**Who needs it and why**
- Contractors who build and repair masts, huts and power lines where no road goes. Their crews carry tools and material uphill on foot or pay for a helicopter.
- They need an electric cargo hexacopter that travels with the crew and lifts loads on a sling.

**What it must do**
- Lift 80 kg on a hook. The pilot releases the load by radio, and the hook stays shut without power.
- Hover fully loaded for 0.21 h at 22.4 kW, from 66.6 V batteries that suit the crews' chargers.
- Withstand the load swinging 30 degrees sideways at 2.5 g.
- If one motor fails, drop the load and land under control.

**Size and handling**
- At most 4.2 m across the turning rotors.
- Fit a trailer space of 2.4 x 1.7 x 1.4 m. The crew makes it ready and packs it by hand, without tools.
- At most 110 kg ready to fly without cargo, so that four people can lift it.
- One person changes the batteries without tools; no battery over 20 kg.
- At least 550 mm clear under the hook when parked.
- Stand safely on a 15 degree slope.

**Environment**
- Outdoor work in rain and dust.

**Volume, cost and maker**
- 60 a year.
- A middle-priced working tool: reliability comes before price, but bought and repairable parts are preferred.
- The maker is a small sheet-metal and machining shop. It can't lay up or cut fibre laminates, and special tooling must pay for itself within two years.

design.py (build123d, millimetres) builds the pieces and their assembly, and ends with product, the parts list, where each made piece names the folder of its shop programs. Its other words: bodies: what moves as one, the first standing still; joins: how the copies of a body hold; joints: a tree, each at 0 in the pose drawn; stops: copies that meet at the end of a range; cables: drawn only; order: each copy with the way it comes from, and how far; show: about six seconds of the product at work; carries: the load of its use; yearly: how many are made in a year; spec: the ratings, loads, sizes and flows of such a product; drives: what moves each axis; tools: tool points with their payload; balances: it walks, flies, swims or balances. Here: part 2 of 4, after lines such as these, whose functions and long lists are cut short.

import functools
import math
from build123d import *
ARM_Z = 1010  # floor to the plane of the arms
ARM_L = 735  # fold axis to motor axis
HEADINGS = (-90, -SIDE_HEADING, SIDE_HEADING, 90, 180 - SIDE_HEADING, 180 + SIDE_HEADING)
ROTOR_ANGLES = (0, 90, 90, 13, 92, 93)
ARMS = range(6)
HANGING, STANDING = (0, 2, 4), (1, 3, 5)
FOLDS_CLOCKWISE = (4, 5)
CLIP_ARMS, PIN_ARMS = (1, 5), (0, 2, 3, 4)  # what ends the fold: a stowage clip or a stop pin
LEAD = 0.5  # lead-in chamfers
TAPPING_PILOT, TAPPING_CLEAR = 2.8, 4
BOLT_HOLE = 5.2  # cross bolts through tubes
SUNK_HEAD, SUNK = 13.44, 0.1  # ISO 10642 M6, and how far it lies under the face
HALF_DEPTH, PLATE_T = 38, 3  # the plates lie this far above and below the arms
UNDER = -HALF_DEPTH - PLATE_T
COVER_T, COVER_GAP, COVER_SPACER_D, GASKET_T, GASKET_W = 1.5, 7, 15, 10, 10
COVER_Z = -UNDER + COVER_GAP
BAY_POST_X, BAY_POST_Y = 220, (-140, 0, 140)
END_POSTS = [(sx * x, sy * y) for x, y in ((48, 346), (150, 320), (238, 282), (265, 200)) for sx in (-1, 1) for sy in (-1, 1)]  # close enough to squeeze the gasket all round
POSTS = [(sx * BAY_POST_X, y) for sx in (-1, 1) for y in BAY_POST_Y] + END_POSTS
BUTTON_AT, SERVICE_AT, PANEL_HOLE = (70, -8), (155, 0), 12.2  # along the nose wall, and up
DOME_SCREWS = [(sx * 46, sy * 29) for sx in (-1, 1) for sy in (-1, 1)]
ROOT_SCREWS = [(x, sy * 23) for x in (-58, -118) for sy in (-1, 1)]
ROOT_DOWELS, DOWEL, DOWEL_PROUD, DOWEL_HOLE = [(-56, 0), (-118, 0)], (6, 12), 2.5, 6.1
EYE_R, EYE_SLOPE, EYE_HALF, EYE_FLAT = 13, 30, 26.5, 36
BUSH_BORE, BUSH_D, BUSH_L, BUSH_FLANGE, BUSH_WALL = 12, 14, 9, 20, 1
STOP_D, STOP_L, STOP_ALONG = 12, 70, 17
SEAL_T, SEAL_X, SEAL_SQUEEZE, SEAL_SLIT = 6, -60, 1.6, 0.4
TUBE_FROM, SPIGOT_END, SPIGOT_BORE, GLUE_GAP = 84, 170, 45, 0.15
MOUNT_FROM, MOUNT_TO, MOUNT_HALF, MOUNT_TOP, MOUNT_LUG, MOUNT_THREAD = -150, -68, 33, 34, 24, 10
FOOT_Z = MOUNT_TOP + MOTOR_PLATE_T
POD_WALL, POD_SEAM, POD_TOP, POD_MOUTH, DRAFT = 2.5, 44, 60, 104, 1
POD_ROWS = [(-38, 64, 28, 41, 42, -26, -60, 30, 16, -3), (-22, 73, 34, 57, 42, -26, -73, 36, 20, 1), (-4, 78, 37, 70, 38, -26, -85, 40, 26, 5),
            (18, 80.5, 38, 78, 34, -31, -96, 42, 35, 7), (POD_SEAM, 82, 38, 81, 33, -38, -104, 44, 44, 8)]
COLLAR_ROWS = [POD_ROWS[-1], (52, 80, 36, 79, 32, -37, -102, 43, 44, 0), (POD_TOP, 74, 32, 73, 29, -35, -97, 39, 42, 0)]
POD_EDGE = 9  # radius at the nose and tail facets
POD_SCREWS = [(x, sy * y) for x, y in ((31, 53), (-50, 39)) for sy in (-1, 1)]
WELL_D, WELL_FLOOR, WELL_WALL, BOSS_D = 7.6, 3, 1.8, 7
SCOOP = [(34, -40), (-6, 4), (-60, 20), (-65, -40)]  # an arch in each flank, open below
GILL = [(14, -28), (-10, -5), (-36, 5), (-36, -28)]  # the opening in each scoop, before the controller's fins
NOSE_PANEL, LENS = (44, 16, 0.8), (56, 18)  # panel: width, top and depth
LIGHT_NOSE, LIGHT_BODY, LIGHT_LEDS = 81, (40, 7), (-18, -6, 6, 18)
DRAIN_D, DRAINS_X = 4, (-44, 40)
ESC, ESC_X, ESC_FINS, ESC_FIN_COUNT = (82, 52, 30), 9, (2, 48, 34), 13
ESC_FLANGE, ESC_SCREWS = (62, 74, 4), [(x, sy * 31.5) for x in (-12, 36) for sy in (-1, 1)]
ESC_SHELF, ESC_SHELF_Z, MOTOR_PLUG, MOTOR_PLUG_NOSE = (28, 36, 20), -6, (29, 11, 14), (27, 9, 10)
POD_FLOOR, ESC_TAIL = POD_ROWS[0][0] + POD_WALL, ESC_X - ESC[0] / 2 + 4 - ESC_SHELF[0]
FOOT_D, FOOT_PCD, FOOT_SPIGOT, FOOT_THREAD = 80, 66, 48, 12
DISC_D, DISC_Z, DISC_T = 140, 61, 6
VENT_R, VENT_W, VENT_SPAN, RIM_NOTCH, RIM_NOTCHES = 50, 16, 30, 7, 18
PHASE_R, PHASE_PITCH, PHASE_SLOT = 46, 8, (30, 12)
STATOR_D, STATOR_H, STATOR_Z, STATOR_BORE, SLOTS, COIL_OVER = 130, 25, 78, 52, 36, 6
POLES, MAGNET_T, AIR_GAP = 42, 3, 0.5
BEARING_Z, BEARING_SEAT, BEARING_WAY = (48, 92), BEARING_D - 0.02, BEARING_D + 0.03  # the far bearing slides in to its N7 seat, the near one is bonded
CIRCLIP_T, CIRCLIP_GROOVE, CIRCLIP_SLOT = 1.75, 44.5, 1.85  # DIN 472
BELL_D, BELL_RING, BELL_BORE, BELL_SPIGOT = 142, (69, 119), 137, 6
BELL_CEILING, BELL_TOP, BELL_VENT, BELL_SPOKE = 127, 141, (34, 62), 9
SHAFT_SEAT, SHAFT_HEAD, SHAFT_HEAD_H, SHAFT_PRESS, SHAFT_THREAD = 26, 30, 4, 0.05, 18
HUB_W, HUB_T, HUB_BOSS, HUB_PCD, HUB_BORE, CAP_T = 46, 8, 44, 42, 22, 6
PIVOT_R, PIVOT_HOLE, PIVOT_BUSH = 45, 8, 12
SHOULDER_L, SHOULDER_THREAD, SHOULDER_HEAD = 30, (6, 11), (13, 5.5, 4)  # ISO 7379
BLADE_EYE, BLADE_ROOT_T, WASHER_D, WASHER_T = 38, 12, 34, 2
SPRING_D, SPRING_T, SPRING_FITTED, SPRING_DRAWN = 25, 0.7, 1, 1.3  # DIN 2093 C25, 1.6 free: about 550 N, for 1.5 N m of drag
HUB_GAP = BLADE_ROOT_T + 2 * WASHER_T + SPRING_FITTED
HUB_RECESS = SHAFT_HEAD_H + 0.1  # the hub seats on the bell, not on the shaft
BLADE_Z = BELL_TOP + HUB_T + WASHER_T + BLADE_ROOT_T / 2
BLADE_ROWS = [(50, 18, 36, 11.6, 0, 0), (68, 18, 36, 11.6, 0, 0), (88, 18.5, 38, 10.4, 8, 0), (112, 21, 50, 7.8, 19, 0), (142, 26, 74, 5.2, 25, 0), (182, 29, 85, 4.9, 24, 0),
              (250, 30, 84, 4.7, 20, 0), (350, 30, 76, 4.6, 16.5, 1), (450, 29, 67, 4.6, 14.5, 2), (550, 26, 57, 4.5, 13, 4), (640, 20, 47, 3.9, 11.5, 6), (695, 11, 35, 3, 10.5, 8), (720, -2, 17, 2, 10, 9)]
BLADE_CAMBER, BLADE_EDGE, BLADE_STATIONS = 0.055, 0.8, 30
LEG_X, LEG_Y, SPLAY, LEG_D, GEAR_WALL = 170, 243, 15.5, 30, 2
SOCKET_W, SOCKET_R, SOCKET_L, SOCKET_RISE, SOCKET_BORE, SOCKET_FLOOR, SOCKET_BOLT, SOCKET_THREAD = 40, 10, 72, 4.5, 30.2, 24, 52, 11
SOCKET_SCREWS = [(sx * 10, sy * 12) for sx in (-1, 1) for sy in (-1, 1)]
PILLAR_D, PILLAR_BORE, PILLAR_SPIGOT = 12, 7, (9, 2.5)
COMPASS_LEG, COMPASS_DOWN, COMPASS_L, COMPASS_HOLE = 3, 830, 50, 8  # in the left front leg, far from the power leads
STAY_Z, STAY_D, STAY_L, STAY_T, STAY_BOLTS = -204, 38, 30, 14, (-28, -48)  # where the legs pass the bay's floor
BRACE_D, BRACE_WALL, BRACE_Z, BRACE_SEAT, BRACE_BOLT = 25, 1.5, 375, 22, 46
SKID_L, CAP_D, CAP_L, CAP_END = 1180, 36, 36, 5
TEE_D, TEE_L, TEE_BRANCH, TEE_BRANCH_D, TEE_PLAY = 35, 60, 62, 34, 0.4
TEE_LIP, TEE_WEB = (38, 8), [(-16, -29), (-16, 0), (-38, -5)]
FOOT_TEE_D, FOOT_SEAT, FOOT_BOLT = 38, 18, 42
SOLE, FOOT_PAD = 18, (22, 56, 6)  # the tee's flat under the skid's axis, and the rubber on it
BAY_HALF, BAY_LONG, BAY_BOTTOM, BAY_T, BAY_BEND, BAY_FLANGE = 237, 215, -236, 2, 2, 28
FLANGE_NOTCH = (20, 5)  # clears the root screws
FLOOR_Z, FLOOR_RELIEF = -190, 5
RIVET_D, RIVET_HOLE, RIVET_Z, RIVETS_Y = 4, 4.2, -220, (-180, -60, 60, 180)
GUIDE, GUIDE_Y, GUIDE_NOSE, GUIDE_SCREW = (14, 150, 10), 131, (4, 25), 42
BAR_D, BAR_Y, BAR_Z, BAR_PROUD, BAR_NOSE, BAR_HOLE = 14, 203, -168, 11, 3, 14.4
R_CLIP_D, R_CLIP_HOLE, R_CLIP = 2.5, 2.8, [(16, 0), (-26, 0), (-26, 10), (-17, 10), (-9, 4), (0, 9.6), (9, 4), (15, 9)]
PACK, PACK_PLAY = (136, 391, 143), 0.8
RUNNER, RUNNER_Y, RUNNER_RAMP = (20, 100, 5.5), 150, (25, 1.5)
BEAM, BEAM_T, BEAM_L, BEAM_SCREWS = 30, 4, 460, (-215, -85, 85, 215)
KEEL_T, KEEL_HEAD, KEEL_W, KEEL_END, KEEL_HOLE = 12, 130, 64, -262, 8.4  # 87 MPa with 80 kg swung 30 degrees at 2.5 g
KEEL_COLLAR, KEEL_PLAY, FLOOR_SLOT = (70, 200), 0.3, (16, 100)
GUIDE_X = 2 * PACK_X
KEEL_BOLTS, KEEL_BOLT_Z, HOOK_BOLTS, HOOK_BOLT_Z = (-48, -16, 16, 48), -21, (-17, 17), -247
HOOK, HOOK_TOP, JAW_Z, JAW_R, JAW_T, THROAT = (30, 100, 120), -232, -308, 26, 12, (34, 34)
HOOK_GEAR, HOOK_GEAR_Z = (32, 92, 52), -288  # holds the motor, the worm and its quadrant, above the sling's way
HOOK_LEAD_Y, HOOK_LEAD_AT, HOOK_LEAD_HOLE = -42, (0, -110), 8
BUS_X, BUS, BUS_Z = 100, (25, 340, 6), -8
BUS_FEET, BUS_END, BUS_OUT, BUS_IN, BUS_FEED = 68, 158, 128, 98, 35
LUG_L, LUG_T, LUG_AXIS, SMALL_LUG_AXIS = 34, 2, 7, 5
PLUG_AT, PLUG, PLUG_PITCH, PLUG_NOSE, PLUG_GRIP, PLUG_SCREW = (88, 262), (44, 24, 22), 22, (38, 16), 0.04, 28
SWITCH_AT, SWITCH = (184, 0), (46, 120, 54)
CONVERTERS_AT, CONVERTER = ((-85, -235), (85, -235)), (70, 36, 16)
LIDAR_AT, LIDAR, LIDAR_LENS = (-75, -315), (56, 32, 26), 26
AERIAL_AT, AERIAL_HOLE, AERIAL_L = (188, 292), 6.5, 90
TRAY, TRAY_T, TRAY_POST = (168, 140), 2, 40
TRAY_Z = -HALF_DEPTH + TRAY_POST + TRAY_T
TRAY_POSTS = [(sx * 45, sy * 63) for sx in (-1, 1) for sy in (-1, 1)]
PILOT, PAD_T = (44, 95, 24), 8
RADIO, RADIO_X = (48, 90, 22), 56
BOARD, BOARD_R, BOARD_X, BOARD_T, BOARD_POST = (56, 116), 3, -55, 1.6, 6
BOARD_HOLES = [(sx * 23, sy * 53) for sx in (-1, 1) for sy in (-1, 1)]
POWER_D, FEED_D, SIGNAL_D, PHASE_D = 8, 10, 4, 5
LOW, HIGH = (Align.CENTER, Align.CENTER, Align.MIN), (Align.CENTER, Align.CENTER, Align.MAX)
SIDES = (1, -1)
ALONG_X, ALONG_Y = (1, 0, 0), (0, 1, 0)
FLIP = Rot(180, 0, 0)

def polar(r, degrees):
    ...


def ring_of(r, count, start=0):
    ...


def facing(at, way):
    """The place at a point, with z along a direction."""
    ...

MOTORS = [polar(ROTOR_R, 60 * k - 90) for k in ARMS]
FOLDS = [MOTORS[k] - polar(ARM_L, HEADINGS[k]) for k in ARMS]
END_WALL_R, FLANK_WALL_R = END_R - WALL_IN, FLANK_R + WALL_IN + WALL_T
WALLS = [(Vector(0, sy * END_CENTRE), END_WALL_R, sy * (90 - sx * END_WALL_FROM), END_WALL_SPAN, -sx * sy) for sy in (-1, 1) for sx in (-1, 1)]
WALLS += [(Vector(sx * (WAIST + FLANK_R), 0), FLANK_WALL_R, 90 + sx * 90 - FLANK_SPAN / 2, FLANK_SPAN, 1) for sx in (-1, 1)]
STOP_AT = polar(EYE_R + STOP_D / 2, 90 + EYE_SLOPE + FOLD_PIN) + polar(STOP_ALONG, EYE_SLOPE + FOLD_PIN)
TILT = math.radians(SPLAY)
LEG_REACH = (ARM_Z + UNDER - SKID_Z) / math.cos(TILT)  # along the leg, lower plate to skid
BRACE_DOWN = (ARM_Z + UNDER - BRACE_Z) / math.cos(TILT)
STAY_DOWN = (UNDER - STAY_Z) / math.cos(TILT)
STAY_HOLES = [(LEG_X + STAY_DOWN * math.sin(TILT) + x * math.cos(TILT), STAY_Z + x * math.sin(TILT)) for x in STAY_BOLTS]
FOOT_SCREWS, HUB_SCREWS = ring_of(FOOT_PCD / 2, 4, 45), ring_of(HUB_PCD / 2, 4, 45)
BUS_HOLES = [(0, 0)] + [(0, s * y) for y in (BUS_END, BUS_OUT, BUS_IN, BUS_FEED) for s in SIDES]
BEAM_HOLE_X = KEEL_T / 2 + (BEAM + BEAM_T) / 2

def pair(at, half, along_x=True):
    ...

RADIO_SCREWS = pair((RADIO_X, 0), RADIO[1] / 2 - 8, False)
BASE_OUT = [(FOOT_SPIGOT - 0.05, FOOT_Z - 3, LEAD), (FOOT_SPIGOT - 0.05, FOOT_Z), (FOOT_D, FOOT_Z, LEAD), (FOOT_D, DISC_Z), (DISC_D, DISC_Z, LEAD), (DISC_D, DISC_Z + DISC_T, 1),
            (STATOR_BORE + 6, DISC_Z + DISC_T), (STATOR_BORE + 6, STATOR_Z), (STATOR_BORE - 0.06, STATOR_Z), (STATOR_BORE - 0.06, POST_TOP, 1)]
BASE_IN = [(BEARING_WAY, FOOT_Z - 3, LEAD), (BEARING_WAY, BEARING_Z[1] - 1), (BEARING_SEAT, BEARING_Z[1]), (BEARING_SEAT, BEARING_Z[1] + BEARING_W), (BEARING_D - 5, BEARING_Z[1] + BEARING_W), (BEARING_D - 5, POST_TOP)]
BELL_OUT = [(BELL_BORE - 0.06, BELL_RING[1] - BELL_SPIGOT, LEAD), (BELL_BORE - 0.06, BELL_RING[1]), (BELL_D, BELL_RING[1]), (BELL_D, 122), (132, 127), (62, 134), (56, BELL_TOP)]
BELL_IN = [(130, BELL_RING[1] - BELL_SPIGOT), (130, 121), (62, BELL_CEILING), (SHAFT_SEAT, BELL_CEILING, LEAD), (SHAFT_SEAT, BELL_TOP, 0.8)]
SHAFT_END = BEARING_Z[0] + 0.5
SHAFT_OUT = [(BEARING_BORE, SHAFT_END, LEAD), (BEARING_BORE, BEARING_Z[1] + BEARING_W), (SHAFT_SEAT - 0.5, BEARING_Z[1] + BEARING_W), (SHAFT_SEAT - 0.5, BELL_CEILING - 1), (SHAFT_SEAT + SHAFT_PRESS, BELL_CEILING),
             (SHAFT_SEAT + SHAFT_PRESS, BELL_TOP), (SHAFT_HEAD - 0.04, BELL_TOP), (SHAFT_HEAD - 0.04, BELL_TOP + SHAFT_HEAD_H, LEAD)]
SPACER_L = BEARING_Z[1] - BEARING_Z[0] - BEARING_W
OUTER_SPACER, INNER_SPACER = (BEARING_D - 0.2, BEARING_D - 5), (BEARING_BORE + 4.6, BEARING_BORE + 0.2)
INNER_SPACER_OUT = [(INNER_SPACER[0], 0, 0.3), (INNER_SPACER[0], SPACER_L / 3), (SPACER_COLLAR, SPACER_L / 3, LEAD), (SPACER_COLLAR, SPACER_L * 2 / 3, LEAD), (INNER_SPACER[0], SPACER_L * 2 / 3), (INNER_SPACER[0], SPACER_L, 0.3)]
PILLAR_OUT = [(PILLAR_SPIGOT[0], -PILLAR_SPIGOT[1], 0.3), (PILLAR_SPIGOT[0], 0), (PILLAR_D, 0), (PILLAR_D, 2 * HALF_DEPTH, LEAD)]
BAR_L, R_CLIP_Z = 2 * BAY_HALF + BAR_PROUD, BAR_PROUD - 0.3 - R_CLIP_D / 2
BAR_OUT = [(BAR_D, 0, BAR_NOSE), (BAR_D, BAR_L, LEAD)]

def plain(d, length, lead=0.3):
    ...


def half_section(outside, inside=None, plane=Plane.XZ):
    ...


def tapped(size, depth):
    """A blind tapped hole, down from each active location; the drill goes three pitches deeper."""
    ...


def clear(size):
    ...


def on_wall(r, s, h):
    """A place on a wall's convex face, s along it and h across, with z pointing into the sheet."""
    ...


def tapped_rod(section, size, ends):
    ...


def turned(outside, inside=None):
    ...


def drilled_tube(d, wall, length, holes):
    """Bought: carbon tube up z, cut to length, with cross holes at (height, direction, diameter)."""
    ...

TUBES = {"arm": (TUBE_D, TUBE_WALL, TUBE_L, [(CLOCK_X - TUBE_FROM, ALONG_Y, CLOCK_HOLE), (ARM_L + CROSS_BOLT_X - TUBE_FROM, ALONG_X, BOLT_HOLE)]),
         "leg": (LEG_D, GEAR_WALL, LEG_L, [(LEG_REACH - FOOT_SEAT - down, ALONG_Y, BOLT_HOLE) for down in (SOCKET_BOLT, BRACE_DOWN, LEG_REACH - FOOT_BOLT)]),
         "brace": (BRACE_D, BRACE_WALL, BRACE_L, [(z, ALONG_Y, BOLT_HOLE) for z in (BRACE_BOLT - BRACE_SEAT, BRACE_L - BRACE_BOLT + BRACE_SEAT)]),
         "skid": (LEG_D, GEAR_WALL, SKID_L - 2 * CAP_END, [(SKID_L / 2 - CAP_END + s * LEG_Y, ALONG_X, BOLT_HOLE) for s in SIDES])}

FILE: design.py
def pod_section(row, inset):
    z, nose, nose_half, beam, front, rear, tail, tail_half, r, _ = row
    half = [(nose - inset, nose_half - inset / 2), (front - inset / 2, beam - inset), (rear + inset / 4, beam - inset), (tail + inset, tail_half - inset * 0.6)]
    with BuildSketch(Plane.XY.offset(z)) as section:
        Polygon(*half, *[(x, -y) for x, y in half[::-1]], align=None)
        tails, rears, fronts, noses = section.vertices().group_by(Axis.X)
        fillet(rears + fronts, r - inset / 2)
        fillet(section.vertices().filter_by(lambda v: v.X < tail + inset + 0.1 or v.X > nose - inset - 0.1), POD_EDGE - inset / 4)
    return section.sketch.face().outer_wire()


@functools.cache
def pod_body(part, inset=0.0, floor=0.0, roof=0.0, scooped=False):
    """The pod's skin, or a skin that lies inset inside it, or inside the floor of its scoops."""
    rows = [list(row) for row in {"shell": POD_ROWS, "collar": COLLAR_ROWS}[part]]
    rows[0][0] += floor
    rows[-1][0] += roof
    return Solid.make_loft([pod_section(row, inset + row[-1] * scooped) for row in rows])


def scoop(grow):
    """Both flanks' arches, without the strip along the keel."""
    (x0, z0), (x1, z1), (x2, z2), (x3, z3) = SCOOP
    with BuildPart() as arch:
        with BuildSketch(Plane.XZ):
            with BuildLine():
                ThreePointArc((x0 + grow, z0), (x1 + 0.6 * grow, z1 + 0.8 * grow), (x2 - grow, z2 + grow))
                Polyline((x2 - grow, z2 + grow), (x3 - grow, z3), (x0 + grow, z0))
            make_face()
        extrude(amount=100, both=True)
        Box(200, 2 * (MOUNT_HALF + 3), 200, mode=Mode.SUBTRACT)
    return arch.part


def drafted(at, d, length, way=-1):
    """A pin from a point, up or down, that widens by the draft."""
    return Solid.make_cone(d / 2, d / 2 + length * math.tan(math.radians(DRAFT)), length, Plane(at, z_dir=(0, 0, way)))


def notch(x0, x1, width, bottom, top):
    """A slot along x that widens from bottom to top by the draft."""
    wider = abs(top - bottom) * math.tan(math.radians(DRAFT))
    corners = [(x0, s * (width / 2 + w), z) for s, w, z in ((-1, 0, bottom), (1, 0, bottom), (1, wider, top), (-1, wider, top))]
    return Solid.extrude(Face(Wire.make_polygon(corners)), (x1 - x0, 0, 0))


@functools.cache
def shell_skin():
    with BuildPart() as skin:
        add(pod_body("shell"))
        add(scoop(0) - pod_body("shell", 0, -1, 1, True), mode=Mode.SUBTRACT)
        add(notch(50, 100, NOSE_PANEL[0], NOSE_PANEL[1], -50) - pod_body("shell", NOSE_PANEL[2], -0.3, 0.3), mode=Mode.SUBTRACT)
        add([drafted((x, y, MOUNT_TOP - WELL_FLOOR), WELL_D, 80) for x, y in POD_SCREWS], mode=Mode.SUBTRACT)
    return skin.part


@functools.cache
def shell_room():
    inset = POD_WALL + 0.3
    with BuildPart() as room:
        add(pod_body("shell", inset, 0.5, 1))
        split(bisect_by=Plane.XY.offset(POD_FLOOR))
        add(scoop(POD_WALL) - pod_body("shell", inset, -1, 2, True), mode=Mode.SUBTRACT)
        add([drafted((x, y, MOUNT_TOP), WELL_D + 2 * WELL_WALL, 80) for x, y in POD_SCREWS], mode=Mode.SUBTRACT)
    return room.part


def shell_openings():
    """The way for the clamp, the window for the light, the drains and the screw holes."""
    with BuildPart() as openings:
        add(notch(MOUNT_FROM, MOUNT_TO + 1, 2 * MOUNT_HALF + 0.4, -MOUNT_HALF - 1, POD_SEAM + 1))
        add(notch(70, 90, LENS[0], POD_SEAM - LENS[1], POD_SEAM + 1))
        with Locations(*[(x, 0, POD_FLOOR - POD_WALL) for x in DRAINS_X]):
            Cylinder(DRAIN_D / 2, POD_WALL + 1, align=LOW)
        with Locations(*[(x, y, MOUNT_TOP - WELL_FLOOR) for x, y in POD_SCREWS]):
            Cylinder(TAPPING_CLEAR / 2, WELL_FLOOR + 1, align=LOW)
    return openings.part


def gill(side):
    """The opening in one flank; it widens outward by the draft."""
    with BuildPart() as opening:
        with BuildSketch(Plane.XZ.offset(-side * MOUNT_HALF)) as outline:
            Polygon(*GILL, align=None)
            fillet(outline.vertices(), 4)
        extrude(amount=-side * 100, taper=-DRAFT)
    return opening.part


def make_pod_shell():
    """Faceted cup round the speed controller, with an open scoop in each flank, a panel and a light in the nose. Air and rain pass through it: the controller is potted."""
    with BuildPart() as shell:
        add(shell_skin())
        add(shell_room(), mode=Mode.SUBTRACT)
        add([shell_openings(), *map(gill, SIDES)], mode=Mode.SUBTRACT)
    return shell.part


def collar_bosses():
    """They stand on the motor plate and take the pod's screws."""
    height = POD_TOP - FOOT_Z
    return [drafted((x, y, FOOT_Z), BOSS_D, height - 1, 1) - drafted((x, y, POD_TOP - POD_WALL - 0.5), TAPPING_PILOT - 0.3, height - POD_WALL) for x, y in POD_SCREWS]


def collar_room():
    return pod_body("collar", POD_WALL + 0.3, -0.5, -0.5) - Solid.make_box(300, 300, 10, Plane((-150, -150, POD_TOP - POD_WALL)))


def make_pod_collar():
    """Closes the pod under the motor."""
    with BuildPart() as collar:
        add(pod_body("collar"))
        add(collar_room(), mode=Mode.SUBTRACT)
        add(collar_bosses())
        Cylinder(POD_MOUTH / 2, 3 * POD_TOP, mode=Mode.SUBTRACT)
    return collar.part


# ================================================================ Motor
def base_vents():
    with BuildSketch() as vents:
        for a in range(0, 360, 60):
            with BuildLine(mode=Mode.PRIVATE) as path:
                CenterArc((0, 0), VENT_R, a - VENT_SPAN / 2, VENT_SPAN)
            SlotArc(path.line.edge(), VENT_W)
    return vents.sketch


def make_motor_base():
    with BuildPart() as base:
        revolve(half_section(BASE_OUT, BASE_IN), Axis.Z)
        with Locations((0, 0, BEARING_Z[0])):
            Cylinder(CIRCLIP_GROOVE / 2, CIRCLIP_SLOT, align=HIGH, mode=Mode.SUBTRACT)
        extrude(Plane.XY.offset(DISC_Z) * base_vents(), amount=DISC_T, mode=Mode.SUBTRACT)
        with Locations(*[(x, y, DISC_Z) for x, y in ring_of(DISC_D / 2, RIM_NOTCHES, 180 / RIM_NOTCHES)]):
            Cylinder(RIM_NOTCH / 2, DISC_T, align=LOW, mode=Mode.SUBTRACT)
        with Locations(*[facing((x, y, FOOT_Z), (0, 0, -1)) for x, y in FOOT_SCREWS]):
            tapped(6, FOOT_THREAD)
    return base.part


def bell_vents():
    with BuildSketch() as vents:
        Circle(BELL_VENT[1])
        Circle(BELL_VENT[0], mode=Mode.SUBTRACT)
        with PolarLocations(0, 3, 30, 180):
            Rectangle(BELL_D, BELL_SPOKE, mode=Mode.SUBTRACT)
        fillet(vents.vertices(), 5.5)
    return vents.sketch


def make_bell():
    with BuildPart() as bell:
        revolve(half_section(BELL_OUT, BELL_IN), Axis.Z)
        extrude(bell_vents(), amount=BELL_TOP, mode=Mode.SUBTRACT)
        with Locations(*HUB_SCREWS):
            Cylinder(3, BELL_TOP, align=LOW, mode=Mode.SUBTRACT)
    return bell.part


def make_motor_shaft():
    with BuildPart() as shaft:
        revolve(half_section(SHAFT_OUT), Axis.Z)
        with Locations(facing((0, 0, SHAFT_END), (0, 0, -1))):
            tapped(8, SHAFT_THREAD)
    return shaft.part


def make_outer_spacer():
    return turned(*[plain(d, SPACER_L) for d in OUTER_SPACER])


def make_inner_spacer():
    return turned(INNER_SPACER_OUT, plain(INNER_SPACER[1], SPACER_L))


def make_stator():
    """Bought: laminated core of 36 wound teeth on a spoked hub."""
    r = STATOR_D / 2
    with BuildPart() as stator:
        with BuildSketch():
            Circle(r - 17)
            with PolarLocations(r - 10, SLOTS):
                Rectangle(16, 4)
            with PolarLocations(r - 1.2, SLOTS):
                Rectangle(2.1, 9)
            Circle(STATOR_BORE / 2, mode=Mode.SUBTRACT)
            with PolarLocations(STATOR_BORE / 2 + 10, 6, 30):
                Circle(7, mode=Mode.SUBTRACT)
        extrude(amount=STATOR_H)
        with Locations((0, 0, STATOR_H / 2)), PolarLocations(r - 10, SLOTS):
            Box(14, 7.6, STATOR_H + 2 * COIL_OVER)
    return stator.part


def make_magnet_ring():
    """Bought: steel flux ring with 42 magnets bonded in."""
    height, inner = BELL_RING[1] - BELL_RING[0], STATOR_D / 2 + AIR_GAP
    with BuildPart() as ring:
        Cylinder(BELL_D / 2, height, align=LOW)
        Cylinder(BELL_BORE / 2, height, align=LOW, mode=Mode.SUBTRACT)
        with Locations((0, 0, STATOR_Z - BELL_RING[0] + STATOR_H / 2)), PolarLocations(inner + MAGNET_T / 2 + 0.1, POLES):
            Box(MAGNET_T + 0.2, 8, STATOR_H + 2)
    return ring.part


def make_circlip():
    with BuildPart() as clip:
        with BuildSketch():
            Circle(CIRCLIP_GROOVE / 2)
            with Locations((0, -0.8)):
                Circle(CIRCLIP_GROOVE / 2 - 3.3, mode=Mode.SUBTRACT)
            with Locations(*[(s * 6.2, -18.2) for s in SIDES]):
                Circle(2.7)
                Circle(1.25, mode=Mode.SUBTRACT)
            Rectangle(7, CIRCLIP_GROOVE, align=(Align.CENTER, Align.MAX), mode=Mode.SUBTRACT)
        extrude(amount=CIRCLIP_T)
    return clip.part


def make_speed_controller():
    """Bought: its flange lies on the motor plate, its 420 cm2 of fins stand between the gills, and the shelf behind has the motor's socket and the flying leads."""
    with BuildPart() as esc:
        with BuildSketch(Plane.XY.offset(MOUNT_TOP)):
            with Locations((ESC_X, 0)):
                RectangleRounded(*ESC[:2], 4)
        extrude(amount=-ESC[2])
        with BuildSketch(Plane.XY.offset(MOUNT_TOP)):
            with Locations(((ESC_SCREWS[0][0] + ESC_SCREWS[-1][0]) / 2, 0)):
                RectangleRounded(*ESC_FLANGE[:2], 4)
            with Locations(*ESC_SCREWS):
                Circle(clear(4), mode=Mode.SUBTRACT)
        extrude(amount=-ESC_FLANGE[2])
        with Locations((ESC_X + 2, 0, MOUNT_TOP - ESC[2])), GridLocations(6, 0, ESC_FIN_COUNT, 1):
            Box(*ESC_FINS, align=HIGH)
        with Locations((ESC_TAIL + ESC_SHELF[0], 0, ESC_SHELF_Z - ESC_SHELF[2])):
            Box(*ESC_SHELF, align=(Align.MAX, Align.CENTER, Align.MIN))
            Box(4, ESC_SHELF[1], 2 * ESC_SHELF[2], align=(Align.MAX, Align.CENTER, Align.MIN))
        with BuildSketch(Plane.XY.offset(ESC_SHELF_Z)):
            with Locations((-PHASE_R, 0)):
                SlotOverall(*(size - PLUG_GRIP for size in MOTOR_PLUG_NOSE[:2]), rotation=90)
        extrude(amount=-MOTOR_PLUG_NOSE[2] - 1, mode=Mode.SUBTRACT)
    return esc.part


def make_motor_plug():
    """Bought; it passes the slot in the motor plate."""
    with BuildPart() as plug:
        for (length, width, height), side in zip((MOTOR_PLUG, MOTOR_PLUG_NOSE), SIDES):
            with BuildSketch():
                SlotOverall(length, width, rotation=90)
            extrude(amount=side * height)
    return plug.part


def make_arm_light():
    """Bought: four lamps behind a lens that fills the window in the pod's nose."""
    middle = POD_SEAM - LENS[1] / 2
    with BuildPart() as light:
        with BuildSketch(Plane.YZ.offset(LIGHT_NOSE)):
            with Locations((0, middle)):
                RectangleRounded(*(size - 1 for size in LENS), 1)
        extrude(amount=-4)
        with Locations((ESC_X + ESC[0] / 2, 0, MOUNT_TOP)):
            Box(LIGHT_NOSE - 2 - ESC_X - ESC[0] / 2, *LIGHT_BODY, align=(Align.MIN, Align.CENTER, Align.MAX))
        with Locations(*[(LIGHT_NOSE, y, middle) for y in LIGHT_LEDS]):
            Box(2, 7, 9, mode=Mode.SUBTRACT)
    return light.part


# ================================================================ Propeller
def hub_plan():
    with BuildSketch() as plan:
        SlotOverall(2 * PIVOT_R + BLADE_EYE, BLADE_EYE)
        RectangleRounded(HUB_BOSS + 16, HUB_W, 12)
        fillet(plan.vertices().filter_by(lambda v: abs(abs(v.Y) - BLADE_EYE / 2) < 0.01 and abs(v.X) < PIVOT_R - 1), 10)
        with Locations(*HUB_SCREWS):
            Circle(clear(6), mode=Mode.SUBTRACT)
        with GridLocations(2 * PIVOT_R, 0, 2, 1):
            Circle(PIVOT_HOLE / 2, mode=Mode.SUBTRACT)
    return plan.sketch


def boss_plan():
    with BuildSketch() as plan:
        RectangleRounded(HUB_BOSS, HUB_W, 4)
    return plan.sketch


def make_hub():
    """Centred on the shaft's head; its boss spaces the cap and stops the folding blades."""
    with BuildPart() as hub:
        extrude(hub_plan(), amount=HUB_T)
        extrude(Plane.XY.offset(HUB_T) * boss_plan(), amount=HUB_GAP)
        with Locations(*HUB_SCREWS):
            Cylinder(clear(6), HUB_T + HUB_GAP, align=LOW, mode=Mode.SUBTRACT)
        Cylinder(SHAFT_HEAD / 2, HUB_RECESS, align=LOW, mode=Mode.SUBTRACT)
        Cone(SHAFT_HEAD / 2 + LEAD, SHAFT_HEAD / 2, LEAD, align=LOW, mode=Mode.SUBTRACT)
        Cylinder(HUB_BORE / 2, HUB_T + HUB_GAP, align=LOW, mode=Mode.SUBTRACT)
    return hub.part


def make_hub_cap():
    with BuildPart() as cap:
        with BuildSketch():
            add(hub_plan())
            Circle(HUB_BORE / 2, mode=Mode.SUBTRACT)
        extrude(amount=CAP_T)
    return cap.part


def blade_row(r):
    """The sizes of the section at radius r, on curves through the rows that never overshoot them."""
    rates = [[(v - u) / (b[0] - a[0]) for u, v in zip(a, b)] for a, b in zip(BLADE_ROWS, BLADE_ROWS[1:])]
    slopes = [rates[0], *([2 * p * q / (p + q) if p * q > 0 else 0 for p, q in zip(a, b)] for a, b in zip(rates, rates[1:])), rates[-1]]
    k = max(i for i, row in enumerate(BLADE_ROWS[:-1]) if row[0] <= r)
    h = BLADE_ROWS[k + 1][0] - BLADE_ROWS[k][0]
    t = (r - BLADE_ROWS[k][0]) / h
    return [(1 - t) ** 2 * ((1 + 2 * t) * a + t * h * p) + t * t * ((3 - 2 * t) * b + (t - 1) * h * q) for a, b, p, q in zip(*BLADE_ROWS[k:k + 2], *slopes[k:k + 2])]


def blade_rows():
    """Sections lie closer together at the neck and at the tip."""
    root, tip, shares = BLADE_ROWS[0][0], BLADE_ROWS[-1][0], [i / BLADE_STATIONS for i in range(BLADE_STATIONS + 1)]
    return [blade_row(root + (tip - root) * (0.4 * t + 0.6 * t * t * (3 - 2 * t))) for t in shares]


def blade_height(row, u, side):
    """Height of a section's upper (1) or lower (-1) face, at the share u of its width."""
    r, lead, width, thick, angle, droop = row
    foil = min(max((r - BLADE_ROWS[1][0]) / (BLADE_ROWS[4][0] - BLADE_ROWS[1][0]), 0), 1)  # the neck blends into the aerofoil
    oval = (4 * u * (1 - u)) ** 0.5
    depth = thick / 2 * oval * (1 + foil * (0.55 - 1.4 * u)) + foil * BLADE_EDGE / 2 * u ** 4 * (u < 1)
    return (lead - u * width) * math.tan(math.radians(angle)) + foil * BLADE_CAMBER * width * oval ** 2 - droop + side * depth


def aerofoil(row, hand):
    """Upper and lower curve of a blade section, each from the leading to the trailing edge."""
    (r, lead, width, *_), shares = row, [(1 - math.cos(math.pi * i / 10)) / 2 for i in range(11)]
    return [Edge.make_spline([(r - PIVOT_R, hand * (lead - u * width), blade_height(row, u, side)) for u in shares], parameters=list(range(11))) for side in SIDES]


def blade(hand):
    """Bought: a folding blade of carbon laminate, with a solid root."""
    with BuildPart() as part:
        add(Solid.make_loft([Wire(aerofoil(row, hand)) for row in blade_rows()]))
        Cylinder(BLADE_EYE / 2, BLADE_ROOT_T)
        Cylinder(PIVOT_BUSH / 2 + 0.1, BLADE_ROOT_T, mode=Mode.SUBTRACT)
    return part.part


def make_blade_ccw():
    return blade(1)


def make_blade_cw():
    return blade(-1)


# ================================================================ Landing gear. z runs up the leg, x outward
def make_leg_socket():
    with BuildPart() as socket:
        with BuildSketch(Plane.XY.offset(-SOCKET_L)):
            RectangleRounded(SOCKET_W, SOCKET_W, SOCKET_R)
        extrude(amount=SOCKET_L + SOCKET_RISE)
        split(bisect_by=Plane.XY.rotated((0, SPLAY, 0)), keep=Keep.BOTTOM)
        with Locations(facing((0, 0, -SOCKET_L), (0, 0, -1))):
            CounterSinkHole(SOCKET_BORE / 2, SOCKET_BORE / 2 + LEAD, SOCKET_L - SOCKET_FLOOR, 90)
        Cylinder(COMPASS_HOLE / 2, SOCKET_L, mode=Mode.SUBTRACT)
        with Locations(facing((0, 0, -SOCKET_BOLT), ALONG_Y)):
            Cylinder(BOLT_HOLE / 2, SOCKET_W, mode=Mode.SUBTRACT)
        with Locations(*[Rot(0, SPLAY, 0) * Pos(x, y) for x, y in SOCKET_SCREWS]):
            tapped(6, SOCKET_THREAD)
    return socket.part


def make_leg_pillar():
    """Stands between the main plates on each of a socket's screws, so that both plates take the leg's moment; its spigot stands in the lower plate."""
    return turned(PILLAR_OUT, [(PILLAR_BORE, -PILLAR_SPIGOT[1]), (PILLAR_BORE, 2 * HALF_DEPTH)])


def make_leg():
    return drilled_tube(*TUBES["leg"])


def make_brace():
    return drilled_tube(*TUBES["brace"])


def make_skid():
    return drilled_tube(*TUBES["skid"])


def tee(run, run_d, branch, branch_d, tube_d, seat, bolts, extras):
    """A sleeve along run with a blind socket along branch, and flat seats for two cross bolts."""
    with BuildPart() as part:
        add(extras)
        with Locations(facing((0, 0, 0), run)):
            Cylinder(run_d / 2, TEE_L)
        with Locations(facing((0, 0, 0), branch)):
            Cylinder(branch_d / 2, TEE_BRANCH, align=LOW)
        with Locations(*bolts):
            Cylinder(6, SOCKET_W)
        with Locations(facing((0, 0, 0), run)):
            Cylinder((LEG_D + TEE_PLAY) / 2, 2 * TEE_L, mode=Mode.SUBTRACT)
        with Locations(facing(Vector(branch) * seat, branch)):
            Cylinder((tube_d + TEE_PLAY) / 2, TEE_BRANCH, align=LOW, mode=Mode.SUBTRACT)
        with Locations(*bolts):
            Cylinder(clear(5), SOCKET_W, mode=Mode.SUBTRACT)
    return part.part


INWARD = Vector(-math.cos(TILT), 0, math.sin(TILT))
BRACE_TEE_BOLTS = [facing((0, 0, 0), ALONG_Y), facing(INWARD * BRACE_BOLT, ALONG_Y)]
FOOT_TEE_BOLTS = [facing((0, 0, 0), (-1, 0, 0)), facing((0, 0, FOOT_BOLT), ALONG_Y)]


def make_brace_tee():
    with BuildPart() as extras:
        with Locations(facing(INWARD * TEE_BRANCH, INWARD)):
            Cylinder(TEE_LIP[0] / 2, TEE_LIP[1], align=HIGH)
        with BuildSketch(Plane.XZ):
            Polygon(*TEE_WEB[::-1], align=None)
        extrude(amount=4, both=True)
    return tee((0, 0, 1), TEE_D, INWARD, TEE_BRANCH_D, BRACE_D, BRACE_SEAT, BRACE_TEE_BOLTS, extras.part)


def make_foot_tee():
    """Its level sole carries the rubber pad on which the aircraft lands."""
    level = Rot(0, SPLAY, 0)
    with BuildPart() as foot:
        add(tee(ALONG_Y, FOOT_TEE_D, (0, 0, 1), FOOT_TEE_D - 0.4, LEG_D, FOOT_SEAT, FOOT_TEE_BOLTS, level * Box(FOOT_PAD[0] + 2, TEE_L, SOLE, align=HIGH, mode=Mode.PRIVATE)))
        split(bisect_by=Plane(level * Pos(0, 0, -SOLE)))
    return foot.part


def make_foot_pad():
    with BuildPart() as pad:
        with BuildSketch():
            RectangleRounded(*FOOT_PAD[:2], 4)
        extrude(amount=FOOT_PAD[2])
    return pad.part


def make_bay_stay():
    """Ties a corner of the bay's floor to the leg, so that a swinging load can't rack the bay. Turned over, it fits the other hand."""
    with BuildPart() as stay:
        with BuildSketch() as plan:
            Circle(STAY_D / 2)
            with Locations((6, BAY_LONG - LEG_Y)):
                Rectangle(16 - STAY_BOLTS[-1], STAY_T, align=(Align.MAX, Align.MIN))
            fillet(plan.vertices().filter_by(lambda v: v.Y > BAY_LONG - LEG_Y + 1 and v.X > -STAY_D / 2), 4)
            Circle((LEG_D + TEE_PLAY) / 2, mode=Mode.SUBTRACT)
        extrude(amount=STAY_L / 2, both=True)
        with Locations(*[facing((x, BAY_LONG - LEG_Y, 0), ALONG_Y) for x in STAY_BOLTS]):
            Cylinder(clear(5), STAY_T, align=LOW, mode=Mode.SUBTRACT)
    return stay.part


def make_compass():
    return turned(plain(LEG_D - 2 * (GEAR_WALL + GLUE_GAP), COMPASS_L, 1))


def make_skid_cap():
    with BuildPart() as cap:
        Cylinder(CAP_D / 2, CAP_L, align=HIGH)
        fillet(cap.edges().group_by(Axis.Z)[-1], 6)
        with Locations((0, 0, -CAP_END)):
            Cylinder(LEG_D / 2 - 0.2, CAP_L, align=HIGH, mode=Mode.SUBTRACT)
    return cap.part


# ================================================================ Bay and cargo gear
def bent_section(corners, plane):
    """The section of a bent sheet, from the corners of its outer face taken anticlockwise."""
    with BuildSketch(plane) as section:
        with BuildLine():
            FilletPolyline(*corners, radius=BAY_BEND + BAY_T)
            offset(amount=BAY_T, side=Side.LEFT)
        make_face()
    return section.sketch


BAR_HOLES = [(s * BAR_Y, BAR_HOLE) for s in SIDES]


def make_bay_side():
    """Built in place on the right; the left one is the same piece turned round."""
    with BuildPart() as side:
        extrude(bent_section([(BAY_HALF, BAY_BOTTOM), (BAY_HALF, UNDER), (BAY_HALF - BAY_FLANGE, UNDER)], Plane.XZ), amount=BAY_LONG, both=True)
        with Locations(*[(BAY_POST_X, y, UNDER) for y in BAY_POST_Y]):
            Cylinder(clear(5), 3 * BAY_T, mode=Mode.SUBTRACT)
        with Locations(*[facing((BAY_HALF, y, RIVET_Z), ALONG_X) for y in RIVETS_Y]):
            Cylinder(RIVET_HOLE / 2, 3 * BAY_T, mode=Mode.SUBTRACT)
        for y, d in BAR_HOLES:
            with Locations(facing((BAY_HALF, y, BAR_Z), ALONG_X)):
                Cylinder(d / 2, 3 * BAY_T, mode=Mode.SUBTRACT)
        with Locations(*[(BAY_HALF, s * BAY_LONG, UNDER) for s in SIDES]):
            Box(3 * BAY_FLANGE, *(2 * v for v in FLANGE_NOTCH), mode=Mode.SUBTRACT)
    return side.part


FLOOR_HALF = (BAY_HALF - BAY_T, BAY_LONG)
GUIDES = [(x, s * GUIDE_Y) for x in (0, -GUIDE_X, GUIDE_X) for s in SIDES]
GUIDE_HOLES = [(x, y + math.copysign(GUIDE_SCREW, y) * out) for out in (-1, 1) for x, y in GUIDES]  # the first two also hold the keel's collar

def floor_openings():
    with BuildSketch() as openings:
        RectangleRounded(*FLOOR_SLOT, 3)
        with Locations(*GUIDE_HOLES):
            Circle(clear(5))
    return openings.sketch


def make_bay_floor():
    """A tray, upside down: its four flanges stiffen it under the packs."""
    with BuildPart() as floor:
        for plane, half, other in ((Plane.XZ, *FLOOR_HALF), (Plane.YZ, *FLOOR_HALF[::-1])):
            extrude(bent_section([(half, BAY_BOTTOM), (half, FLOOR_Z), (-half, FLOOR_Z), (-half, BAY_BOTTOM)], plane), amount=other - FLOOR_RELIEF, both=True)
        with Locations(*[facing((0, y, RIVET_Z), ALONG_X) for y in RIVETS_Y]):
            Cylinder(RIVET_HOLE / 2, 2 * BAY_HALF, mode=Mode.SUBTRACT)
        with Locations(*[facing((s * x, 0, z), ALONG_Y) for x, z in STAY_HOLES for s in SIDES]):
            Cylinder(clear(5), 2 * BAY_LONG, mode=Mode.SUBTRACT)
        extrude(Plane.XY.offset(FLOOR_Z) * floor_openings(), amount=-BAY_T, mode=Mode.SUBTRACT)
    return floor.part


def make_pack_guide():
    """Six of them make two lanes; the tapers lead each pack in, and past the keel."""
    (width, length, height), (tip, run) = GUIDE, GUIDE_NOSE
    half = [(tip / 2, -length / 2), (width / 2, run - length / 2), (width / 2, length / 2 - run), (tip / 2, length / 2)]
    with BuildPart() as guide:
        with BuildSketch():
            Polygon(*half, *[(-x, y) for x, y in half[::-1]], align=None)
            with GridLocations(0, 2 * GUIDE_SCREW, 1, 2):
                Circle(clear(5), mode=Mode.SUBTRACT)
        extrude(amount=height)
    return guide.part


def make_pack_runner():
    """Hangs half a millimetre over a pack, and keeps it down and off the screw heads."""
    (width, length, height), (run, tip) = RUNNER, RUNNER_RAMP
    half = [(length / 2, 0), (length / 2, tip), (length / 2 - run, height)]
    with BuildPart() as runner:
        with BuildSketch(Plane.YZ):
            Polygon(*half, *[(-y, z) for y, z in half[::-1]], align=None)
        extrude(amount=width / 2, both=True)
    return runner.part


def make_cargo_beam():
    """Equal angle along y, its corner on the axis, its legs along +x and +z."""
    with BuildPart() as beam:
        with BuildSketch(Plane.XZ):
            Polygon((0, 0), (BEAM, 0), (BEAM, BEAM_T), (BEAM_T, BEAM_T), (BEAM_T, BEAM), (0, BEAM), align=None)
        extrude(amount=BEAM_L / 2, both=True)
        with Locations(*[((BEAM + BEAM_T) / 2, y) for y in BEAM_SCREWS]):
            Cylinder(clear(6), 2 * BEAM_T, mode=Mode.SUBTRACT)
        with Locations(*[facing((0, y, KEEL_BOLT_Z + HALF_DEPTH), ALONG_X) for y in KEEL_BOLTS]):
            Cylinder(KEEL_HOLE / 2, 2 * BEAM_T, mode=Mode.SUBTRACT)
    return beam.part


def make_pack_bar():
    """Slides through both sides of the bay, behind the packs, up to the thumb screw that is its head; an R-clip keeps it there."""
    with BuildPart() as bar:
        add(tapped_rod(BAR_OUT, 6, 1))
        with Locations(facing((0, 0, R_CLIP_Z), ALONG_X)):
            Cylinder(R_CLIP_HOLE / 2, 2 * BAR_D, mode=Mode.SUBTRACT)
    return bar.part


def make_r_clip():
    with BuildPart() as clip:
        with BuildLine() as wire:
            FilletPolyline(*R_CLIP, radius=3)
        with BuildSketch(Plane.YZ.offset(R_CLIP[0][0])):
            Circle(R_CLIP_D / 2)
        sweep(path=wire.line)
    return clip.part


def make_keel():
    """Hangs the hook from the beams, between the packs."""
    top, neck = BEAM - HALF_DEPTH, 2 - HALF_DEPTH
    half = [(KEEL_W / 2, KEEL_END), (KEEL_W / 2, neck), (KEEL_HEAD / 2, neck), (KEEL_HEAD / 2, top)]
    with BuildPart() as keel:
        with BuildSketch() as plan:
            Polygon(*half, *[(-x, y) for x, y in half[::-1]], align=None)
            fillet(plan.vertices(), 2)
            with Locations(*[(y, KEEL_BOLT_Z) for y in KEEL_BOLTS], *[(y, HOOK_BOLT_Z) for y in HOOK_BOLTS]):
                Circle(KEEL_HOLE / 2, mode=Mode.SUBTRACT)
        extrude(amount=KEEL_T)
    return keel.part


def make_keel_collar():
    """Under the bay's floor: takes the keel's side load, and keeps it off the sheet's edge and the packs."""
    with BuildPart() as collar:
        with BuildSketch():
            RectangleRounded(*KEEL_COLLAR, 30)
            Rectangle(KEEL_T + KEEL_PLAY, KEEL_W + KEEL_PLAY, mode=Mode.SUBTRACT)
            with Locations(*GUIDE_HOLES[:2]):
                Circle(clear(5), mode=Mode.SUBTRACT)
            with Locations((0, HOOK_LEAD_Y)):
                Circle(HOOK_LEAD_HOLE / 2, mode=Mode.SUBTRACT)
        extrude(amount=GUIDE[2])
    return collar.part


def make_hook_case():
    w, length, h = HOOK
    with BuildPart() as case:
        with BuildSketch(Plane.YZ):
            with Locations((0, HOOK_TOP - h / 2)):
                RectangleRounded(length, h, 6)
            with Locations((0, HOOK_TOP - h)):  # the throat
                RectangleRounded(THROAT[0], 2 * THROAT[1], 10, mode=Mode.SUBTRACT)
        extrude(amount=w / 2, both=True)
        with BuildSketch(Plane.YZ.offset(w / 2)):
            with Locations((0, HOOK_GEAR_Z)):
                RectangleRounded(*HOOK_GEAR[1:], 12)
        extrude(amount=HOOK_GEAR[0])
        with Locations((0, 0, KEEL_END - 1)):
            Box(KEEL_T, KEEL_W + 1, h, align=LOW, mode=Mode.SUBTRACT)
        with Locations(facing((0, 0, JAW_Z), ALONG_X)):
            Cylinder(JAW_R + JAW_T + 1, JAW_T + 0.4, mode=Mode.SUBTRACT)
        with Locations(*[facing((0, y, HOOK_BOLT_Z), ALONG_X) for y in HOOK_BOLTS]):
            Cylinder(KEEL_HOLE / 2, w, mode=Mode.SUBTRACT)
        with Locations(facing((0, 0, JAW_Z), ALONG_X)):
            Cylinder(4, w)
    return case.part


def make_hook_jaw():
    """A crescent about its pin: the sling's pull passes through the pin at any swing, so it can't pull the jaw open. Letting 80 kg go takes about 7 N m against friction, and 20.4 N m if the sling doesn't slip at all."""
    middle = JAW_R + JAW_T / 2
    with BuildPart() as jaw:
        with BuildSketch(Plane((0, 0, JAW_Z), ALONG_Y, ALONG_X)):
            with BuildLine(mode=Mode.PRIVATE) as crescent:
                CenterArc((0, 0), middle, 180, 124)
            SlotArc(crescent.line.edge(), JAW_T)
            Rectangle(middle, JAW_T - 1, align=(Align.MAX, Align.CENTER))
            Circle(9)
            Circle(4.05, mode=Mode.SUBTRACT)
        extrude(amount=JAW_T / 2, both=True)
    return jaw.part


# ================================================================ Electrics
def make_busbar():
    with BuildPart() as bar:
        with BuildSketch():
            RectangleRounded(*BUS[:2], 3)
            with Locations(*BUS_HOLES):
                Circle(3, mode=Mode.SUBTRACT)
            with GridLocations(0, 2 * BUS_FEET, 1, 2):
                Circle(clear(6), mode=Mode.SUBTRACT)
        extrude(amount=BUS[2])
    return bar.part


def make_tray():
    with BuildPart() as tray:
        with BuildSketch():
            RectangleRounded(*TRAY, 6)
            with Locations(*TRAY_POSTS, *RADIO_SCREWS):
                Circle(clear(4), mode=Mode.SUBTRACT)
            with Locations(*[(BOARD_X + x, y) for x, y in BOARD_HOLES]):
                Circle(clear(3), mode=Mode.SUBTRACT)
        extrude(amount=TRAY_T)
    return tray.part


def make_damping_pad():
    """Carries the flight controller."""
    with BuildPart() as pad:
        with BuildSketch():
            RectangleRounded(*PILOT[:2], 4)
        extrude(amount=PAD_T)
    return pad.part


def make_hub_board():
    with BuildPart() as board:
        with BuildSketch():
            RectangleRounded(*BOARD, BOARD_R)
            with Locations(*BOARD_HOLES):
                Circle(1.6, mode=Mode.SUBTRACT)
        extrude(amount=BOARD_T)
    return board.part


def unit(size, r, holes=()):
    """The case of a bought unit, with M4 holes in its underside."""
    with BuildPart() as case:
        with BuildSketch():
            RectangleRounded(*size[:2], r)
        extrude(amount=size[2])
        chamfer(case.edges().group_by(Axis.Z)[-1], min(r / 3, 2))
        for at in holes:
            with Locations(at):
                Cylinder(2, 8, align=LOW, mode=Mode.SUBTRACT)
    return case.part


SWITCH_HOLES, CONVERTER_HOLES = pair((0, 0), SWITCH[1] / 2 - 10, False), pair((0, 0), CONVERTER[0] / 2 - 7)
LIDAR_HOLES, RADIO_HOLES, PLUG_HOLES = pair((0, 0), LIDAR[0] / 2 - 6), pair((0, 0), RADIO[1] / 2 - 8, False), pair((0, 0), PLUG_SCREW)


def make_pack():
    with BuildPart() as pack:
        Box(*PACK, align=LOW)
        fillet(pack.edges(), 5)
        with Locations(*[(0, s * PACK[1] / 2, PACK[2] - 45) for s in SIDES]):  # grips
            Box(90, 30, 22, mode=Mode.SUBTRACT)
    return pack.part


def make_radio():
    with BuildPart() as radio:
        add(unit(RADIO, 3, RADIO_HOLES))
        with BuildSketch(Plane.XY.offset(RADIO[2])):  # its fan
            RectangleRounded(36, 36, 4)
            Circle(16.5, mode=Mode.SUBTRACT)
            Circle(7)
            with PolarLocations(11, 7):
                Rectangle(9, 1.5, rotation=30)
        extrude(amount=7)
    return radio.part


def make_rangefinder():
    with BuildPart() as finder:
        add(unit(LIDAR, 4, LIDAR_HOLES))
        Cylinder(LIDAR_LENS / 2, PLATE_T + 1, align=HIGH)
    return finder.part


def make_pack_socket():
    with BuildPart() as socket:
        add(unit((2 * PLUG_SCREW + 12, PLUG[1], 20), 3, PLUG_HOLES))
        with BuildSketch():
            RectangleRounded(*(size - PLUG_GRIP for size in PLUG_NOSE), 3)
        extrude(amount=16, mode=Mode.SUBTRACT)
    return socket.part


def make_pack_plug():
    with BuildPart() as plug:
        with BuildSketch():
            RectangleRounded(*PLUG_NOSE, 3)
        extrude(amount=PLATE_T + 15)
        with BuildSketch():
            RectangleRounded(*PLUG[:2], 4)
        extrude(amount=-PLUG[2])
    return plug.part


def make_lug(d, axis=LUG_AXIS):
    """Tube lug for an M6 screw; the barrel points along +x."""
    with BuildPart() as lug:
        with BuildSketch():
            with Locations((4, 0)):
                SlotOverall(23, 15)
            Circle(3.2, mode=Mode.SUBTRACT)
        extrude(amount=LUG_T)
        with Locations(facing((13, 0, axis), ALONG_X)):
            Cylinder(d / 2 + 1.5, LUG_L - 13, align=LOW)
    return lug.part


def make_insulator():
    with BuildPart() as post:
        with BuildSketch():
            RegularPolygon(10, 6, major_radius=False)
        extrude(amount=BUS_Z + HALF_DEPTH)
        with Locations(FLIP, Pos(0, 0, BUS_Z + HALF_DEPTH)):
            Cylinder(3, 11, align=HIGH, mode=Mode.SUBTRACT)
    return post.part


def make_panel_part(head, proud, depth):
    """A button or socket for a 12 mm hole; the panel's face is z = 0."""
    with BuildPart() as part:
        Cylinder(head / 2, proud, align=LOW)
        chamfer(part.edges().group_by(Axis.Z)[-1], 0.8)
        Cylinder(6, depth, align=HIGH)
        with Locations((0, 0, proud)):
            Cylinder(4.5, 0.6, align=HIGH, mode=Mode.SUBTRACT)
    return part.part


def make_aerial():
    with BuildPart() as aerial:
        Cylinder(5.5, AERIAL_L, align=HIGH)
        fillet(aerial.edges().sort_by(Axis.Z)[0], 4)
        Cylinder(3, 9, align=LOW)
    return aerial.part


# ================================================================ Standard parts
BUTTON_HEAD = {3: (5.7, 1.65, 2), 4: (7.6, 2.2, 2.5), 5: (9.5, 2.75, 3), 6: (10.5, 3.3, 4), 8: (14, 4.4, 5)}
CAP_HEAD = {4: (7, 4, 3), 5: (8.5, 5, 4), 6: (10, 6, 5), 8: (13, 8, 6)}
LOCKNUT = {3: (5.5, 2.4, 4), 4: (7, 3.2, 5), 5: (8, 4.7, 6.2), 6: (10, 5.2, 7), 8: (13, 6.8, 9.2)}


@functools.cache
def make_screw(name):
    """ISO 7380 button head, ISO 4762 cap or pan-head tapping screw."""
    standard, size = name.split()
    d, length = (float(v) for v in size.lstrip("M").split("x"))
    head, h, key = {"ISO7380": BUTTON_HEAD, "ISO4762": CAP_HEAD, "TAPPING": {3.5: (6.6, 2.9, 2.4)}}[standard][d]
    with BuildPart() as screw:
        with BuildSketch(Plane.XZ):
            with BuildLine():
                Polyline((0.22 * head, h), (0, h), (0, -length), (0.4 * d, -length), (d / 2, 0.1 * d - length), (d / 2, 0), (head / 2, 0), (head / 2, 0.15 * h))
                if standard == "ISO4762":
                    Polyline((head / 2, 0.15 * h), (head / 2, 0.9 * h), (0.45 * head, h), (0.22 * head, h))
                else:
                    ThreePointArc((head / 2, 0.15 * h), (0.38 * head, 0.66 * h), (0.22 * head, h))
            make_face()
        revolve(axis=Axis.Z)
        with BuildSketch(Plane.XY.offset(h)):
            RegularPolygon(key / 2, 6, major_radius=False)
        extrude(amount=-0.55 * h, mode=Mode.SUBTRACT)
    return screw.part


def make_sunk_screw(d, length):
    """ISO 10642."""
    with BuildPart() as screw:
        revolve(half_section([(d, -length, 0.1 * d), (d, (d - SUNK_HEAD) / 2), (SUNK_HEAD, 0)]), Axis.Z)
        with BuildSketch():
            RegularPolygon(2, 6, major_radius=False)
        extrude(amount=-2.2, mode=Mode.SUBTRACT)
    return screw.part


def make_shoulder_screw():
    (d, length), (head, height, key) = SHOULDER_THREAD, SHOULDER_HEAD
    with BuildPart() as screw:
        revolve(half_section([(d, -SHOULDER_L - length, 0.6), (d, -SHOULDER_L), (PIVOT_HOLE - 0.04, -SHOULDER_L, 0.3), (PIVOT_HOLE - 0.04, 0), (head, 0), (head, height, 0.6)]), Axis.Z)
        with BuildSketch(Plane.XY.offset(height)):
            RegularPolygon(key / 2, 6, major_radius=False)
        extrude(amount=-3.3, mode=Mode.SUBTRACT)
    return screw.part


def make_flange_nut():
    with BuildPart() as nut:
        add(make_hexagon(6, *LOCKNUT[6]))
        add(make_ring(6, 14.2, 1.1))
    return nut.part


def make_disc_spring():
    bore, rise = PIVOT_BUSH + 0.2, SPRING_DRAWN - SPRING_T
    with BuildPart() as spring:
        with BuildSketch(Plane.XZ):
            Polygon((bore / 2, 0), (SPRING_D / 2, rise), (SPRING_D / 2, SPRING_DRAWN), (bore / 2, SPRING_T), align=None)
        revolve(axis=Axis.Z)
    return spring.part


def make_hexagon(bore, flats, height, collar=0):
    """Nut or standoff; a locknut has a collar up to its full height."""
    with BuildPart() as nut:
        with BuildSketch():
            RegularPolygon(flats / 2, 6, major_radius=False)
        extrude(amount=height)
        if collar:
            Cylinder(0.45 * flats, collar, align=LOW)
        Cylinder(bore / 2, 2 * height, align=LOW, mode=Mode.SUBTRACT)
    return nut.part


def make_ring(bore, outside, height):
    with BuildPart() as ring:
        Cylinder(outside / 2, height, align=LOW)
        Cylinder(bore / 2, height, align=LOW, mode=Mode.SUBTRACT)
    return ring.part


def make_flanged_bush():
    with BuildPart() as bush:
        Cylinder(BUSH_FLANGE / 2, BUSH_WALL, align=LOW)
        Cylinder(BUSH_D / 2, BUSH_L - BUSH_WALL, align=HIGH)
        Cylinder(BUSH_BORE / 2, 2 * BUSH_L, mode=Mode.SUBTRACT)
    return bush.part


def make_dowel(d, length):
    return turned(plain(d, length, 0.4))


def make_rivet():
    with BuildPart() as rivet:
        Cylinder(RIVET_D / 2, 2 * BAY_T, align=HIGH)
        with BuildSketch(Plane.XZ):
            with BuildLine():
                Polyline((0, 0.6 * RIVET_D), (0, 0), (0.875 * RIVET_D, 0))
                TangentArc((0, 0.6 * RIVET_D), (0.875 * RIVET_D, 0), tangent=(1, 0))
            make_face()
        revolve(axis=Axis.Z)
        mirror(about=Plane.XY.offset(-BAY_T))
    return rivet.part


def make_lead_bush():
    barrel = HOOK_LEAD_HOLE + SEAL_SQUEEZE / 4
    return turned([(barrel, -PLATE_T, 0.3), (barrel, 0), (barrel + 4, 0), (barrel + 4, 1.5, 0.5)], [(SIGNAL_D + 0.5, -PLATE_T), (SIGNAL_D + 0.5, 1.5)])


def make_thumb_screw():
    return turned([(6, -12, 0.6), (6, 0), (20, 0, 0.5), (20, 5, 0.5)])


# ================================================================ Where the copies stand
BODY = Pos(0, 0, ARM_Z)
ARM = [BODY * Pos(FOLDS[k]) * Rot(0, 0, HEADINGS[k]) for k in ARMS]
FOLD = [ARM[k] * Rot(180 * (k in FOLDS_CLOCKWISE), 0, 0) for k in ARMS]
POD = [ARM[k] * Pos(ARM_L, 0, 0) * Rot(180 * (k in HANGING), 0, 0) for k in ARMS]
SPIN = [BODY * Pos(MOTORS[k]) * Rot(0, 0, ROTOR_ANGLES[k]) for k in ARMS]
ROTOR = [SPIN[k] * Rot(180 * (k in HANGING), 0, 0) for k in ARMS]
LEGS = [BODY * Pos(sx * LEG_X, sy * LEG_Y, UNDER) * Rot(0, 0, 90 - 90 * sx) * Rot(0, -SPLAY, 0) for sx in SIDES for sy in SIDES]
OUTWARD = Plane.YZ.location  # lays a piece's z along the arm
WALL_PLACES = [BODY * Plane(centre + polar(r, start), polar(sense, start + 90), polar(-1, start)).location for centre, r, start, span, sense in WALLS]
HALF_TURNS = [Rot(0, 0, 0), Rot(0, 0, 180)]


def at_z(z, points=((0, 0),), down=False):
    return [Pos(x, y, z) * Rot(180 * down, 0, 0) for x, y, *_ in map(tuple, points)]


def each(frames, places):
    return [frame * place for frame in frames for place in places]


def some(frames, arms):
    return [frames[k] for k in arms]


def on_body(*places):
    return each([BODY], [p for group in places for p in (group if isinstance(group, list) else [group])])


def blade_places(arms):
    return [SPIN[k] * turn * Pos(PIVOT_R, 0, BLADE_Z * (-1 if k in HANGING else 1)) for k in arms for turn in HALF_TURNS]


PIVOTS = pair((0, 0), PIVOT_R)
STAYS = [leg * Pos(0, 0, -STAY_DOWN) * Rot(180 * (i in (1, 2)), 0, 0) for i, leg in enumerate(LEGS)]
BARS = [turn * Pos(-BAY_HALF - BAR_PROUD + 0.2, BAR_Y, BAR_Z) * OUTWARD for turn in HALF_TURNS]
PANEL = [WALL_PLACES[0] * on_wall(END_WALL_R, s, -h) * FLIP for s, h in (BUTTON_AT, SERVICE_AT)]
GEAR_BOLTS = each(LEGS, [facing((0, 0, -SOCKET_BOLT), ALONG_Y), *each([Pos(0, 0, -BRACE_DOWN)], BRACE_TEE_BOLTS), *each([Pos(0, 0, -LEG_REACH)], FOOT_TEE_BOLTS)])
BEAM_HOLES = [(s * BEAM_HOLE_X, y) for s in SIDES for y in BEAM_SCREWS]
BUS_FOOT_AT = [(s * BUS_X, t * BUS_FEET) for s in SIDES for t in SIDES]
BUS_TOP = BUS_Z + BUS[2]
PACK_SOCKETS = [(s * PLUG_AT[0], PLUG_AT[1]) for s in SIDES]
BOARD_Z = TRAY_Z + BOARD_POST
BOARD_AT = [(BOARD_X + x, y) for x, y in BOARD_HOLES]


def arm_lug(k, pole):
    """The lug of arm k on the plus (1, right) or minus (-1, left) busbar."""
    end, side = (1 if k in (2, 3, 4) else -1), (0, 1, 1, 0, -1, -1)[k]
    y, way = (BUS_END, 90) if not side else (BUS_OUT, 90 - 50 * pole) if side == pole else (BUS_IN, 90 + 60 * pole)
    return Pos(pole * BUS_X, end * y, BUS_TOP) * Rot(0, 0, end * way)


ARM_LUGS = [arm_lug(k, pole) for k in ARMS for pole in SIDES]
FEED_LUGS = [Pos(pole * BUS_X, s * BUS_FEED, BUS_TOP) * Rot(0, 0, 90 - 90 * pole) for pole in SIDES for s in SIDES]
RETURN_LUG = Pos(-BUS_X, 0, BUS_TOP) * Rot(0, 0, 180)

PLACES = {
    "Lower plate": on_body(at_z(UNDER)),
    "Upper plate": on_body(at_z(HALF_DEPTH)),
    "Cover": on_body(at_z(COVER_Z)),
    "Deck panel": on_body(each(HALF_TURNS, at_z(COVER_Z + COVER_T))),
    "Gasket": on_body(at_z(COVER_Z + 1 - GASKET_T)),
    "Button wall": WALL_PLACES[:1],
    "Nose wall": WALL_PLACES[1:2],
    "Tail wall": WALL_PLACES[2:4],
    "Flank wall": WALL_PLACES[4:],
    "Vent patch": WALL_PLACES[2:4],
    "Status light": WALL_PLACES[1:2],
    "Post": on_body(at_z(-HALF_DEPTH, POSTS)),
    "Post screw": on_body(at_z(UNDER - BAY_T, POSTS[:6], True), at_z(UNDER, END_POSTS, True)),
    "Cover spacer": on_body(at_z(-UNDER, POSTS)),
    "Cover screw": on_body(at_z(COVER_Z + COVER_T, POSTS)),
    "Dome": on_body(at_z(COVER_Z + COVER_T)),
    "Dome screw": on_body(at_z(COVER_Z, DOME_SCREWS, True)),
    "Satellite receiver": on_body(at_z(COVER_Z + COVER_T)),
    "Arm root": FOLD,
    "Root dowel": each(ARM, at_z(-HALF_DEPTH - DOWEL_PROUD, ROOT_DOWELS)),
    "Lower root screw": each(ARM, at_z(UNDER, ROOT_SCREWS, True)),
    "Upper root screw": each(ARM, at_z(-UNDER, ROOT_SCREWS)),
    "Cable seal": each(FOLD, [Pos(SEAL_X, 0, 0) * OUTWARD]),
    "Stop pin": each(some(FOLD, PIN_ARMS), at_z(-STOP_L / 2, [STOP_AT])),
    "Hinge pin": each(ARM, at_z(HALF_DEPTH) + at_z(-HALF_DEPTH, down=True)),
    "Hinge bush": each(ARM, at_z(EYE_HALF) + at_z(-EYE_HALF, down=True)),
    "Knuckle": FOLD,
    "Lock sleeve": each(ARM, [OUTWARD]),
